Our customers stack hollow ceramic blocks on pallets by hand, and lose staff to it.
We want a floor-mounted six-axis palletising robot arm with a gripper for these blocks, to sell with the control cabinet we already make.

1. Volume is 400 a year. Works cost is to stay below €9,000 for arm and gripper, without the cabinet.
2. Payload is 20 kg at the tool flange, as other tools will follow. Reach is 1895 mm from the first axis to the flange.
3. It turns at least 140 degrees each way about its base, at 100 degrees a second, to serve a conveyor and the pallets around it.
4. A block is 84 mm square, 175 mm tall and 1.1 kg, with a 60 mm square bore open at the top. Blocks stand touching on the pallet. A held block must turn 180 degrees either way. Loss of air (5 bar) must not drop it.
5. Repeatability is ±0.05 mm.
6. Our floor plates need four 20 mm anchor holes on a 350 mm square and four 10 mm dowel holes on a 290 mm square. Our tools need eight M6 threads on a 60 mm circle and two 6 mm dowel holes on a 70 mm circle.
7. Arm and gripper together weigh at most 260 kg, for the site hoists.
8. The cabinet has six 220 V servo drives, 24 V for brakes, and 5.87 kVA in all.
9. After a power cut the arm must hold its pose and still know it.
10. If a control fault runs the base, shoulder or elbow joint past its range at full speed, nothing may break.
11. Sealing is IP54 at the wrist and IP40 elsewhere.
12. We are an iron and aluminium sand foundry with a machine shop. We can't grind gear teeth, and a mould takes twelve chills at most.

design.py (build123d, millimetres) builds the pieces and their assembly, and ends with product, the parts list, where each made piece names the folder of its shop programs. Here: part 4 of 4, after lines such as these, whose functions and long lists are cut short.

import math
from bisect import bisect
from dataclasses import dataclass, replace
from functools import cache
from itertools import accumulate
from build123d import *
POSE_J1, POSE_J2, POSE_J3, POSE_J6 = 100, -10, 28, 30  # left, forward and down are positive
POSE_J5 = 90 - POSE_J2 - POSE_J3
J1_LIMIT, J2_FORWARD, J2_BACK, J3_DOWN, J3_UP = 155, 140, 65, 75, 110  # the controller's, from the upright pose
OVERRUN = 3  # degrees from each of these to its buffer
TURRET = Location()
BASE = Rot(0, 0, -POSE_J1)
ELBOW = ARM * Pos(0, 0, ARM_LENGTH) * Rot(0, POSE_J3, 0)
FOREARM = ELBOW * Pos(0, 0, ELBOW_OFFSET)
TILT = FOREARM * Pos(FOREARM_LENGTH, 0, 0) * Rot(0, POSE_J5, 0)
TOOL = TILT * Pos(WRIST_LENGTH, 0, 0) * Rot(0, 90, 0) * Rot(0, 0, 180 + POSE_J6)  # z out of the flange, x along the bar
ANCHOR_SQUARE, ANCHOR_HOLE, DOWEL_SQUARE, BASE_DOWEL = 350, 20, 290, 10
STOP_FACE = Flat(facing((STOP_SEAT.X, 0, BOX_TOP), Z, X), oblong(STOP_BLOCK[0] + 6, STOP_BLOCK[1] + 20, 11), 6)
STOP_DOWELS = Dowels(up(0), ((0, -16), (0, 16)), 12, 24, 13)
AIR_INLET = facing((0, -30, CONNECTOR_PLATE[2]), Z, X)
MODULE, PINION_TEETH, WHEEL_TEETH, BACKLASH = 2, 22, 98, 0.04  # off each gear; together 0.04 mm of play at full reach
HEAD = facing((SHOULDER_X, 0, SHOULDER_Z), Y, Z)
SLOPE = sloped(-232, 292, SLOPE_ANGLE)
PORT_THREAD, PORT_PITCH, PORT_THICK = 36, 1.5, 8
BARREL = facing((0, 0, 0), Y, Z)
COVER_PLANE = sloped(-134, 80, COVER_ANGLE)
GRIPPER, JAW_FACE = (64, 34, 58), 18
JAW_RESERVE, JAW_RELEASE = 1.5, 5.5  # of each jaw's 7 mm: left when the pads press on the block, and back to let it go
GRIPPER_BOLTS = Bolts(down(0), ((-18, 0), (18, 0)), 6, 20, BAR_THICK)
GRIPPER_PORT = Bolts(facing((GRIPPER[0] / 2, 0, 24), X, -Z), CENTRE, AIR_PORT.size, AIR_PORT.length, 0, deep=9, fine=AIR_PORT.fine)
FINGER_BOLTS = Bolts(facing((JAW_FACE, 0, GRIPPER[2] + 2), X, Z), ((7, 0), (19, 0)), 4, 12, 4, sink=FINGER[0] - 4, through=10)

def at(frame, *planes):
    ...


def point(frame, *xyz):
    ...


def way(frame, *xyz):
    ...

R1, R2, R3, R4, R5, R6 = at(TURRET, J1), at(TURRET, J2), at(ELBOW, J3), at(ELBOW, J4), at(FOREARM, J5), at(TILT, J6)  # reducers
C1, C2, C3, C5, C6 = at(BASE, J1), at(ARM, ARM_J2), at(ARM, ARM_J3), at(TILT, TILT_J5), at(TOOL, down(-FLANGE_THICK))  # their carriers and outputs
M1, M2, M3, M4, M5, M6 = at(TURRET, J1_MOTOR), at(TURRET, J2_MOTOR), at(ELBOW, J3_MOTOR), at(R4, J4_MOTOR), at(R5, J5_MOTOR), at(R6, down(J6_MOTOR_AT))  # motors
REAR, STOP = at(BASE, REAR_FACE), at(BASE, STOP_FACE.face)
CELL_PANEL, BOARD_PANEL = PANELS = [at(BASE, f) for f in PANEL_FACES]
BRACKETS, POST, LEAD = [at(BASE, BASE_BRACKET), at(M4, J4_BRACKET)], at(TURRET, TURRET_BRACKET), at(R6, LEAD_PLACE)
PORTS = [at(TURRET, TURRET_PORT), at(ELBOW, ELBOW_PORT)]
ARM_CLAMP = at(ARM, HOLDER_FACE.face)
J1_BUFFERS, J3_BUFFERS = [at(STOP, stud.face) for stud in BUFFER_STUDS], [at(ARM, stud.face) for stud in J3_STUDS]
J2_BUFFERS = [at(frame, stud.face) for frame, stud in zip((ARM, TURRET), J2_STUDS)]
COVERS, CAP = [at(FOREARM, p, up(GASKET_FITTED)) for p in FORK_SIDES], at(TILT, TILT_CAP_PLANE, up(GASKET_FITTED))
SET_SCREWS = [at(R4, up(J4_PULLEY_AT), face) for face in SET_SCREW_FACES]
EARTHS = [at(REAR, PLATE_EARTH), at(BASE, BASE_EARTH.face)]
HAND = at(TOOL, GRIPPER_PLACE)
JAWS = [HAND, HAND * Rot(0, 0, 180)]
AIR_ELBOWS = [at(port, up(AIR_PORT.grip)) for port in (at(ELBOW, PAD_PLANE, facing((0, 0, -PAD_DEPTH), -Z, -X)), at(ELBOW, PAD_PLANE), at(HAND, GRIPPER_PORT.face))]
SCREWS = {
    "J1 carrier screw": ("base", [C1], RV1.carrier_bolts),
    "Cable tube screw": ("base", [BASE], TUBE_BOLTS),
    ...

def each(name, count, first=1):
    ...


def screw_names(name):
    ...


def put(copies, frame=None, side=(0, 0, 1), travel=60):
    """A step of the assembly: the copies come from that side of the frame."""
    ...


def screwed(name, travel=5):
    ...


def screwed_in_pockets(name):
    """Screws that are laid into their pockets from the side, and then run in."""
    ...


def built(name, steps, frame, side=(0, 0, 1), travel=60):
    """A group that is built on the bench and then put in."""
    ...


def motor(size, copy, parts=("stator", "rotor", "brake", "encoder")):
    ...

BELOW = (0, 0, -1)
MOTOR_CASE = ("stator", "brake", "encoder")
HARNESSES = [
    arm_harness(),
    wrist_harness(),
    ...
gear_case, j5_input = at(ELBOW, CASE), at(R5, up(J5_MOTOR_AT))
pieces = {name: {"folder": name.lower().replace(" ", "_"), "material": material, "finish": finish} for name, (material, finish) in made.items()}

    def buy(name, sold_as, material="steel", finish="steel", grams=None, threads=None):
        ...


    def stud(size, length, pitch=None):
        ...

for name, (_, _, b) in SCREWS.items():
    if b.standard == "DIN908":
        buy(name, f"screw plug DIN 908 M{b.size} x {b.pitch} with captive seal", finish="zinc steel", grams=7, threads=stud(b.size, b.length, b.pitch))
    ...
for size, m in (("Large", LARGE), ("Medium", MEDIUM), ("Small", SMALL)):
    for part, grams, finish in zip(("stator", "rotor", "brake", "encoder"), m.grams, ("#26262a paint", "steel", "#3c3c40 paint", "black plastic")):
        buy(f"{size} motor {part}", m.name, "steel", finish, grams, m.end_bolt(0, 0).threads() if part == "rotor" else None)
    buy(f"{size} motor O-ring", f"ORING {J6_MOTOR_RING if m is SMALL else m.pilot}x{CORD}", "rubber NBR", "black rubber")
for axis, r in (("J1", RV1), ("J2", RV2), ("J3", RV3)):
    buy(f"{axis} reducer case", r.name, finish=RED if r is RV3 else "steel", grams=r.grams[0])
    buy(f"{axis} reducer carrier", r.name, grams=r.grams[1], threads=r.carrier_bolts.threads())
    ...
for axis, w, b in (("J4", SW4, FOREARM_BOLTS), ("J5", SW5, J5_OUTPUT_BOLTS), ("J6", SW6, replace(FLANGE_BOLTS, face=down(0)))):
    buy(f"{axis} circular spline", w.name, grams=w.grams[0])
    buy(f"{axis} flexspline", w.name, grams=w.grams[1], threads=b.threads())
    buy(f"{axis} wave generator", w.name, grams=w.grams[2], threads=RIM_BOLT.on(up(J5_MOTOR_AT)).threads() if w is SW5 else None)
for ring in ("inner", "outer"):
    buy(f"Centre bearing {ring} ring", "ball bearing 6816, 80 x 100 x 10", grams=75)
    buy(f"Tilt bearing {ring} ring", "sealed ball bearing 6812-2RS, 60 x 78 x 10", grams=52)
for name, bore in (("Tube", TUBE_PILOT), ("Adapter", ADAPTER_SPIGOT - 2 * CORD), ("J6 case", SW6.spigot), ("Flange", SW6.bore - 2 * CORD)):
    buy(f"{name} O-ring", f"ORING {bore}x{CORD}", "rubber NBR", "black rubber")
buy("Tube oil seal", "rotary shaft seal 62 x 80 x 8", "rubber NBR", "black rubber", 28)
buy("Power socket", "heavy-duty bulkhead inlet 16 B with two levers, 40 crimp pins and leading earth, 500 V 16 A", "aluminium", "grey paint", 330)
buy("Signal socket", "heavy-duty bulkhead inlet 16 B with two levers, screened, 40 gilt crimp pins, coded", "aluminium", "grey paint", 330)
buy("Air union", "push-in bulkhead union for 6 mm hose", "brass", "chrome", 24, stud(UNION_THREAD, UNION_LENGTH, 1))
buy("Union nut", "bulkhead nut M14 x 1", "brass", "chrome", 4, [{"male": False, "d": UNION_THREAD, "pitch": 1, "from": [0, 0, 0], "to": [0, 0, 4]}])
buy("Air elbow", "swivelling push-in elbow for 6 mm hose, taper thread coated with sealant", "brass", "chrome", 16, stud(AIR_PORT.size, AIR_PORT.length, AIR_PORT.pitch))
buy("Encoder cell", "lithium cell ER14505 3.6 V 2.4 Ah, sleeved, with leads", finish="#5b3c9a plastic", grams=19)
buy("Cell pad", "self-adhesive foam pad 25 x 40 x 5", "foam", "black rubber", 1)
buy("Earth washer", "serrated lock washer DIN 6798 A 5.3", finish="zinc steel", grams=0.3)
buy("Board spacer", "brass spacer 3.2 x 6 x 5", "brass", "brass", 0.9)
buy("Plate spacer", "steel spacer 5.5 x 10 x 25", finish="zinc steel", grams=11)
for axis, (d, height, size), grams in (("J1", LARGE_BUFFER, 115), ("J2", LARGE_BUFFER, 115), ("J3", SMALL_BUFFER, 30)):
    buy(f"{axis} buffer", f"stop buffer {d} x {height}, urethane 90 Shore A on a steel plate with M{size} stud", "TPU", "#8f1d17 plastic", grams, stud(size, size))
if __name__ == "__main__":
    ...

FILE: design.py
    for axis in ("J2", "J3"):
        buy(f"{axis} carrier washer", "hardened washer DIN 6916 13 x 24 x 3", finish="blackened steel", grams=7)
    buy("Pulley 30T", "timing pulley HTD 30-5M-15 with one flange, 14 H7 bore and keyway", "aluminium", "aluminium")
    buy("Pinion washer", "shaft end washer 8.4 x 30 x 3", grams=15)
    buy("Conduit bend", "swivelling conduit bend, M36 x 1.5, for 31 mm conduit", "PA6", "#c9c2b8 plastic", 60, stud(PORT_THREAD, 11, PORT_PITCH))
    buy("Conduit holder", "hinged conduit clamp for 31 mm conduit", "PA6", "black plastic", 32)
    buy("Edge bush", "barbed push-in nylon edge bush for a 54 mm hole", "PA6", "black plastic")
    for name, length in (("Forearm strap", 300), ("Wrist strap", 350)):
        buy(name, f"rubber tension strap {length} long, with an eye for 6 mm hose", "rubber EPDM", "black rubber")
    buy("Cable clip", "cushioned P-clip, 10 mm", finish="zinc steel", grams=4)
    buy("J4 belt", "toothed belt HTD 325-5M-15", "rubber CR", "black rubber", 19)
    buy("J5 belt", "toothed belt HTD 450-5M-15", "rubber CR", "black rubber", 26)
    gripper = "pneumatic parallel gripper cylinder, 25 mm bore, 14 mm stroke, single-acting, spread by its spring with 50 N, drawn in by 5 bar"
    buy("Gripper body", gripper, "aluminium", "aluminium", 370, GRIPPER_BOLTS.threads() + GRIPPER_PORT.threads())
    buy("Gripper jaw", gripper, grams=35, threads=FINGER_BOLTS.threads())
    buy("Hollow block", "hollow ceramic block 84 x 84 x 175", "ceramic", "#e8e8e4 plastic", 1100)
    pieces["Hollow block"]["prop"] = True
    pieces.update({"Carrier dowel": {"bought": "ISO2338 10x20"}, "Dowel": {"bought": "ISO2338 6x16"}, "Stop dowel": {"bought": "ISO2338 12x24"},
                   "Wrist dowel": {"bought": "ISO2338 4x10"}, "Plate washer": {"bought": "ISO7089 M5"}})

    def cycloid(axis):
        return [f"{axis} reducer case-1", *each(f"{axis} main bearing", 2)]

    bodies = {
        "base": ["Base-1"],
        "turret": ["Turret-1", *cycloid("J1"), *cycloid("J2"), "J1 case O-ring-1", "J2 case O-ring-1", "Centre bearing outer ring-1", "Tube oil seal-1",
                   *motor("Large", 1, MOTOR_CASE), *motor("Large", 2, MOTOR_CASE), *each("Large motor O-ring", 2), "Motor hood-1", "Shoulder cap-1", "Tie post-1",
                   "Conduit flange-1", "Conduit bend-1", "J2 buffer-2"],
        "upper arm": ["Upper arm-1", "J2 reducer carrier-1", "J3 reducer carrier-1", "J2 carrier O-ring-1", "J3 carrier O-ring-1", *each("Carrier dowel", 2, 2),
                      "Conduit holder-1", *each("J2 carrier washer", 9), *each("J3 carrier washer", 6), "J2 buffer-1", *each("J3 buffer", 2)],
        "elbow": ["Elbow housing-1", "Elbow cover-1", "Elbow cap-1", *cycloid("J3"), "J3 case O-ring-1", *motor("Medium", 1, MOTOR_CASE), "Medium motor O-ring-1",
                  "Conduit flange-2", "Conduit bend-2", *each("Air elbow", 2), "J4 gear case-1", *each("Dowel", 2), "J4 circular spline-1",
                  *motor("Small", 1, MOTOR_CASE), "J4 motor plate-1", *each("Plate spacer", 4), *each("Plate washer", 4), "Tie bracket-2", "J4 belt-1"],
        "forearm": ["Forearm-1", "J4 flexspline-1", "J4 cable tube-1", "Dowel-3", *each("Fork cover", 2), "J5 circular spline-1", *motor("Small", 2, MOTOR_CASE),
                    "J5 motor plate-1", *each("Plate washer", 4, 5), "J5 belt-1", "Tilt bearing outer ring-1", "Bearing retainer-1", "Cable clip-1",
                    *each("Fork gasket", 2), "Forearm strap-1"],
        "tilt": ["Tilt body-1", "Tilt cap-1", "J5 flexspline-1", "Trunnion-1", "Tilt bearing inner ring-1", "J6 adapter-1", "J6 circular spline-1",
                 *motor("Small", 3, MOTOR_CASE), "Lead bracket-1", "Tilt gasket-1", "Wrist strap-1", "Wrist dowel-1", "Adapter O-ring-1",
                 "Small motor O-ring-1", "J6 case O-ring-1"],
        "tool": ["Tool flange-1", "J6 flexspline-1", "Wrist dowel-2", "Flange O-ring-1", *each("Dowel", 2, 4), "Gripper bar-1", "Gripper body-1", "Air elbow-3", "Hollow block-1"],
        "outer jaw": ["Gripper jaw-1", "Finger-1", "Finger pad-1"],
        "inner jaw": ["Gripper jaw-2", "Finger-2", "Finger pad-2"],
        "J1 centre gear": ["J1 input gear-1", "J1 wheel-1", "Bearing spacer-1", "Centre bearing inner ring-1"],
        "J1 rotor": ["Large motor rotor-1", "J1 pinion-1", "Pinion washer-1"],
        "J2 rotor": ["Large motor rotor-2", "J2 input gear-1"],
        "J3 rotor": ["Medium motor rotor-1", "J3 input gear-1"],
        "J4 input": ["J4 wave generator-1", "Pulley 40T-1"],
        "J4 rotor": ["Small motor rotor-1", "Pulley 30T-1", "Pulley rim-1"],
        "J5 input": ["J5 wave generator-1", "Pulley 30T-2", "Pulley rim-2"],
        "J5 rotor": ["Small motor rotor-2", "Pulley 30T-3", "Pulley rim-3"],
        "J6 rotor": ["Small motor rotor-3", "J6 wave generator-1"],
    }
    for name, (carrier, _, _) in SCREWS.items():
        bodies[carrier] += screw_names(name)

    def hinge(name, on, moves, frame, side=1, limits=None, drawn_at=0):
        """A hinge about the frame's z; the limits are the controller's, from the upright pose."""
        joint = {"name": name, "type": "hinge", "on": on, "moves": moves, "at": point(frame, 0, 0, 0), "axis": way(frame, 0, 0, side)}
        return {**joint, "range": [limit - drawn_at for limit in limits]} if limits else joint

    def geared(follows, axis, ratio, first, second):
        return {"follows": follows, "drive": axis, "ratio": ratio, "between": [f"{axis} {first}-1", f"{axis} {second}-1"], "unit": True}

    def drive(axis, size, copy, rated, peak, speed):
        return {"joint": axis, "by": motor(size, copy, ("stator", "rotor")), "rated": rated, "peak": peak, "speed": speed, "brake": True}

    def sealed_cycloid(axis, frame):
        return [put([*cycloid(axis), f"{axis} reducer carrier-1"]), put(f"{axis} case O-ring-1", frame), put(f"{axis} carrier O-ring-1", frame, BELOW)]

    def strain_wave(axis):
        return [f"{axis} {part}-1" for part in ("circular spline", "flexspline", "wave generator")]

    product = {
        "name": "Six-axis palletising robot arm, 20 kg, 1895 mm",
        "yearly": 400,
        "pieces": pieces,
        "bodies": bodies,
        "joins": [["Trunnion-1", "Tilt body-1", "press"], ["Tilt bearing inner ring-1", "Trunnion-1", "press"],
                  ["Centre bearing inner ring-1", "J1 input gear-1", "press"], ["Tube oil seal-1", "Turret-1", "press"],
                  *([f"Carrier dowel-{k}", f"J{k} reducer carrier-1", "press"] for k in (1, 2, 3)), *([pin, "Tool flange-1", "press"] for pin in each("Dowel", 2, 4)),
                  ["Cell pad-1", "Cell clamp-1", "glue"], *([f"Finger pad-{k}", f"Finger-{k}", "glue"] for k in (1, 2)),
                  ["Forearm strap-1", "Forearm-1", "clamp"], ["Wrist strap-1", "J6 circular spline-1", "clamp"],
                  *([f"Wrist dowel-{k}", f"J{k + 4} flexspline-1", "press"] for k in (1, 2)), *([pin, "Base-1", "press"] for pin in each("Stop dowel", 2)),
                  *([bush, "J1 cable tube-1", "press"] for bush in each("Edge bush", 2))],
        "joints": [
            hinge("J1", "base", "turret", R1, 1, (-J1_LIMIT, J1_LIMIT), POSE_J1),
            hinge("J2", "turret", "upper arm", at(TURRET, HEAD), -1, (-J2_FORWARD, J2_BACK), -POSE_J2),
            hinge("J3", "upper arm", "elbow", at(ELBOW, BARREL), -1, (-J3_DOWN, J3_UP), -POSE_J3),
            hinge("J4", "elbow", "forearm", R4, -1, (-180, 180)),
            hinge("J5", "forearm", "tilt", at(TILT, BARREL), -1, (-115, 115), -POSE_J5),
            hinge("J6", "tilt", "tool", TOOL, 1, (-200, 200), POSE_J6),  # with this gripper, whose hose should allow about 225
            hinge("J1 centre gear", "turret", "J1 centre gear", R1), hinge("J1 rotor", "turret", "J1 rotor", M1, -1),
            hinge("J2 rotor", "turret", "J2 rotor", M2), hinge("J3 rotor", "elbow", "J3 rotor", M3),
            hinge("J4 input", "elbow", "J4 input", R4, -1), hinge("J4 rotor", "elbow", "J4 rotor", M4),
            hinge("J5 input", "forearm", "J5 input", R5, -1), hinge("J5 rotor", "forearm", "J5 rotor", M5, -1),
            hinge("J6 rotor", "tilt", "J6 rotor", M6),
            *({"name": name, "type": "slide", "on": "tool", "moves": name, "at": point(jaw, JAW_FACE, 0, GRIPPER[2]), "axis": way(jaw, -1, 0, 0),
               "range": [-JAW_RESERVE, JAW_RELEASE]} for name, jaw in zip(("outer jaw", "inner jaw"), JAWS)),
        ],
        "stops": [*({"joint": name, "at": end, "between": [f"Gripper jaw-{k}", "Gripper body-1"]} for k, name in ((1, "outer jaw"), (2, "inner jaw"))
                    for end in (-JAW_RESERVE, JAW_RELEASE)),
                  *({"joint": name, "at": side * (limit + OVERRUN) - drawn_at, "between": [f"{name} buffer-{k}", copy]} for name, side, limit, drawn_at, k, copy in (
                      ("J1", -1, J1_LIMIT, POSE_J1, 1, "Turret-1"), ("J1", 1, J1_LIMIT, POSE_J1, 2, "Turret-1"),
                      ("J2", -1, J2_FORWARD, -POSE_J2, 1, "Turret-1"), ("J2", 1, J2_BACK, -POSE_J2, 2, "Upper arm-1"),
                      ("J3", -1, J3_DOWN, -POSE_J3, 1, "Elbow housing-1"), ("J3", 1, J3_UP, -POSE_J3, 2, "Elbow housing-1")))],
        "couples": [
            geared("J1 centre gear", "J1", -36.75, "input gear", "reducer carrier"),
            {"follows": "J1 rotor", "drive": "J1 centre gear", "ratio": -WHEEL_TEETH / PINION_TEETH, "between": ["J1 pinion-1", "J1 wheel-1"]},
            geared("J2 rotor", "J2", 121, "input gear", "reducer carrier"),
            geared("J3 rotor", "J3", -121, "input gear", "reducer carrier"),
            geared("J4 input", "J4", -80, "wave generator", "flexspline"),
            {"follows": "J4 rotor", "drive": "J4 input", "between": ["Pulley 30T-1", "Pulley 40T-1"], "belt": "J4 belt-1"},
            geared("J5 input", "J5", -100, "wave generator", "flexspline"),
            {"follows": "J5 rotor", "drive": "J5 input", "between": ["Pulley 30T-3", "Pulley 30T-2"], "belt": "J5 belt-1"},
            geared("J6 rotor", "J6", -50, "wave generator", "flexspline"),
        ],
        # Each rating is the lesser of the reducer's and of motor torque x ratio x efficiency. The speeds are top speeds, for part of a move.
        "drives": [
            drive("J1", "Large", 1, 980, 2450, 110), drive("J2", "Large", 2, 980, 2690, 146), drive("J3", "Medium", 1, 412, 1030, 134),
            drive("J4", "Small", 1, 101, 304, 273), drive("J5", "Small", 2, 87, 204, 240), drive("J6", "Small", 3, 47, 127, 375),
            *({"joint": name, "by": ["Gripper body-1", f"Gripper jaw-{k}"], "rated": 50, "peak": 50, "speed": 100} for k, name in ((1, "outer jaw"), (2, "inner jaw"))),
        ],
        "tools": [{"on": "Tool flange-1", "at": point(TOOL, 0, 0, 0), "payload_kg": 20}],
        "harnesses": HARNESSES,
        # The arm is built on an open stand, which leaves the base's underside free; the harnesses go in before its plates.
        "order": [
            put("Base-1"), put("Carrier dowel-1", C1), put(each("Stop dowel", 2), STOP), put("Stop block-1", STOP), screwed("Stop block screw"),
            *map(put, each("J1 buffer", 2), J1_BUFFERS),
            *built("turret", [
                put("Turret-1"), put("Tube oil seal-1", R1, BELOW, 120),
                *built("J1 reducer", [
                    *sealed_cycloid("J1", R1),
                    *built("centre gear", [put("J1 input gear-1"), put("J1 wheel-1", R1), screwed("J1 wheel screw"), put("Bearing spacer-1", R1),
                                           put(["Centre bearing inner ring-1", "Centre bearing outer ring-1"], R1)], R1)], R1, BELOW, 120),
                screwed("J1 case screw")], R1),
            screwed("J1 carrier screw"), screwed("J1 vent plug", 350),
            *built("J1 cable tube", [put("J1 cable tube-1"), put("Edge bush-1", C1, BELOW), put("Tube O-ring-1", C1, travel=170), put("Edge bush-2", C1)], C1, BELOW, 300),
            screwed("Cable tube screw"),
            put("Tie bracket-1", BRACKETS[0], travel=150), screwed("Base bracket screw"), put("Tie post-1", POST, travel=320), screwed("Turret bracket screw"),
            *built("J1 motor", [put(motor("Large", 1)), put("Large motor O-ring-1", M1), put("J1 pinion-1", M1), put("Pinion washer-1", M1), screwed("J1 pinion screw")],
                   M1, BELOW, 400),
            *built("J2 reducer", sealed_cycloid("J2", R2), R2, BELOW), screwed("J2 case screw"), put("Carrier dowel-2", C2, BELOW),
            put("J2 buffer-2", J2_BUFFERS[1]),
            *built("upper arm", [put("Upper arm-1"), put("J2 buffer-1", J2_BUFFERS[0]), *map(put, each("J3 buffer", 2), J3_BUFFERS)], C2, BELOW, 100),
            put(each("J2 carrier washer", 9), C2, BELOW, 100), screwed("J2 carrier screw"), screwed("J2 grease plug"),
            *built("J2 motor", [put(motor("Large", 2)), put("Large motor O-ring-2", M2), put("J2 input gear-1", M2), screwed("J2 gear screw")], M2, BELOW, 240),
            screwed("J1 motor screw"), screwed("J2 motor screw"), put("Carrier dowel-3", C3),
            *built("elbow", [put("Elbow housing-1"), put("Air elbow-1", AIR_ELBOWS[0], travel=12), *built("J3 reducer", sealed_cycloid("J3", R3), R3, BELOW),
                             screwed("J3 case screw")], C3),
            put(each("J3 carrier washer", 6), C3, BELOW, 100), screwed("J3 carrier screw"),
            *built("J3 motor", [put(motor("Medium", 1)), put("Medium motor O-ring-1", M3), put("J3 input gear-1", M3), screwed("J3 gear screw")], M3, BELOW, 240),
            screwed("J3 motor screw"), put(each("Dowel", 2), gear_case),
            *built("J4 drive", [
                put("J4 gear case-1"),
                *built("J4 reducer", [put(strain_wave("J4")), put("Pulley 40T-1", R4), *map(put, screw_names("J4 set screw"), SET_SCREWS)], gear_case, travel=120),
                screwed("J4 reducer screw"), put(each("Plate spacer", 4), R4),
                *built("J4 motor", [put(motor("Small", 1)), put("J4 motor plate-1", M4), screwed("J4 motor screw"), put("Tie bracket-2", BRACKETS[1], travel=130),
                                    screwed("Elbow bracket screw"), put("Pulley 30T-1", M4), put("J4 belt-1", M4), put("Pulley rim-1", M4), screwed("J4 pulley screw")], R4),
                put(each("Plate washer", 4), R4, travel=130), screwed("J4 plate screw")], gear_case, travel=170),
            screwed("Gear case screw"), screwed("J4 through screw"), put("J4 cable tube-1", gear_case, travel=110), put("Dowel-3", gear_case),
            put("Forearm-1", gear_case), *screwed_in_pockets("Forearm screw"),
            put("Tilt body-1", FOREARM, (1, 0, 0), 170), *built("J5 reducer", [put(strain_wave("J5")), put("Wrist dowel-1", R5, BELOW)], R5),
            screwed("J5 reducer screw"), screwed("J5 output screw"),
            put("Trunnion-1", R5, BELOW), put(["Tilt bearing inner ring-1", "Tilt bearing outer ring-1"], R5, BELOW), put("Bearing retainer-1", R5, BELOW),
            screwed("Retainer screw"),
            *built("J5 motor", [put(motor("Small", 2)), put("J5 motor plate-1", M5), screwed("J5 motor screw"), put("Pulley 30T-3", M5)], M5, travel=150),
            put(each("Plate washer", 4, 5), R5), screwed("J5 plate screw"), put("Pulley 30T-2", R5), put("J5 belt-1", R5), put(each("Pulley rim", 2, 2), R5),
            screwed("J5 pulley screw"), screwed("J5 input screw"),
            *built("J6 drive", [put("J6 adapter-1"), put(["Adapter O-ring-1", "Small motor O-ring-1"], R6), put(motor("Small", 3), R6), screwed("J6 motor screw"),
                                put("Lead bracket-1", R6, travel=130), screwed("Lead bracket screw"), put("J6 case O-ring-1", M6), put(strain_wave("J6"), M6),
                                screwed("J6 cam screw"), put("Wrist dowel-2", M6)], M6, travel=150),
            screwed("J6 reducer screw"), *built("tool flange", [put("Tool flange-1"), put("Flange O-ring-1", TOOL, BELOW)], TOOL), screwed("Flange screw"),
            put("Conduit flange-1", PORTS[0]), screwed("Turret port screw"), put("Conduit bend-1", PORTS[0]),
            put("Conduit flange-2", PORTS[1]), screwed("Elbow port screw"), put("Conduit bend-2", PORTS[1]),
            put("Cable clip-1", R5, BELOW), screwed("Clip screw"), put("Conduit holder-1", ARM_CLAMP, travel=90), screwed("Holder screw"),
            put("Earth washer-2", EARTHS[1], travel=150), put("Earth screw-2", EARTHS[1], travel=150),
            *built("connector plate", [put("Connector plate-1"), put(["Power socket-1", "Signal socket-1"], REAR), screwed("Socket screw"), put("Air union-1", REAR),
                                       put("Union nut-1", REAR, BELOW), put("Earth washer-1", EARTHS[0]), put("Earth screw-1", EARTHS[0])], REAR),
            screwed("Connector plate screw"),
            *built("cell panel", [put("Side panel-1"), *(put(cell, CELL_PANEL, BELOW) for cell in each("Encoder cell", 2)),
                                  *built("cell clamp", [put("Cell clamp-1"), put("Cell pad-1", CELL_PANEL)], CELL_PANEL, BELOW), screwed("Cell clamp screw")], CELL_PANEL),
            *built("board panel", [put("Side panel-2"), put(each("Board spacer", 4), BOARD_PANEL, BELOW), put("Encoder board-1", BOARD_PANEL, BELOW), screwed("Board screw")],
                   BOARD_PANEL),
            screwed("Cell panel screw"), screwed("Board panel screw"), put("Bottom plate-1", BASE, BELOW), screwed("Bottom plate screw"),
            screwed("J1 filler plug"), screwed("J1 drain plug"), screwed("Hub grease plug"), screwed("J2 outlet plug"), screwed("J3 outlet plug"),
            put("Motor hood-1", at(TURRET, SLOPE), travel=200), screwed("Hood screw"), put("Shoulder cap-1", R2, travel=100), screwed("Shoulder cap screw"),
            put("Elbow cover-1", at(ELBOW, COVER_PLANE)), screwed("Elbow cover screw"), put("Elbow cap-1", R3), screwed("Elbow cap screw"),
            *map(put, each("Fork gasket", 2), COVERS), put("Tilt gasket-1", CAP, travel=50),
            put("Fork cover-1", COVERS[0]), screwed("Left cover screw"), put("Fork cover-2", COVERS[1]), screwed("Right cover screw"),
            put("Tilt cap-1", R6, travel=30), screwed("Tilt cap screw"), put("Air elbow-2", AIR_ELBOWS[1]), put(each("Dowel", 2, 4), TOOL),
            *built("gripper", [put("Gripper bar-1"), put(["Gripper body-1", *each("Gripper jaw", 2)], HAND), screwed("Gripper screw"), put("Air elbow-3", AIR_ELBOWS[2]),
                               put("Finger-1", JAWS[0], (1, 0, 0)), screwed("Outer finger screw"), put("Finger-2", JAWS[1], (1, 0, 0)), screwed("Inner finger screw"),
                               put("Finger pad-1", JAWS[0], (1, 0, 0)), put("Finger pad-2", JAWS[1], (1, 0, 0))], TOOL),
            screwed("Tool screw"), {"put": ["Forearm strap-1", "Wrist strap-1"], "in_place": "tied"}, put("Hollow block-1", HAND),
        ],
        "show": [
            {"move": {"J2": 4, "J3": 16, "J5": -20}, "seconds": 0.7},
            {"move": {"J1": -75, "J2": -20, "J3": 30, "J4": 45, "J5": 25, "J6": 60}, "seconds": 1.2},
            {"move": {"J1": -160, "J2": -45, "J3": 28, "J4": 0, "J5": 17, "J6": 130}, "seconds": 1.3},
            {"move": {"J2": -66, "J3": 29, "J5": 37}, "seconds": 0.8},
            {"move": {"outer jaw": JAW_RELEASE, "inner jaw": JAW_RELEASE}, "seconds": 0.3},
            {"move": {"outer jaw": 0, "inner jaw": 0}, "seconds": 0.3},
            {"move": {"J1": 0, "J2": 0, "J3": 0, "J5": 0, "J6": 0}, "seconds": 2.3},
        ],
        # Both stop dowels take the blow, so neither has a slot: each pair of holes is reamed in one set-up, to a close position
        "tolerances": {name: {"features": [{"at": point(hole, 0, 0, 0), "size": "H7", "position": 0.02} for hole in dowels.places(-dowels.reamed / 2)]}
                       for name, dowels in (("Base", STOP_DOWELS.on(STOP_FACE.face)), ("Stop block", STOP_DOWELS.opposite()))},
        "stands": False,  # anchored by four M16, inside a fence whose gate is in the stop circuit
        "mounted": ["Base-1"],
        "spec": {"grams": 232400,  # 230 kg of arm, with gripper and block
                 "volts": 220, "watts": 5870, "ip": 40,  # the motors' voltage, the cabinet's 5.87 kVA, and IP40 on the body with IP54 at the wrist
                 "mates": [["Tool flange-1", "PCD 60"], ["Base-1", f"holes {ANCHOR_SQUARE}"]],
                 "flows": [{"of": "air", "bar": 5, "in": point(at(REAR, AIR_INLET), 0, 0, 16), "out": point(AIR_ELBOWS[2], 0, 0, -5), "bore": 3}]},
    }
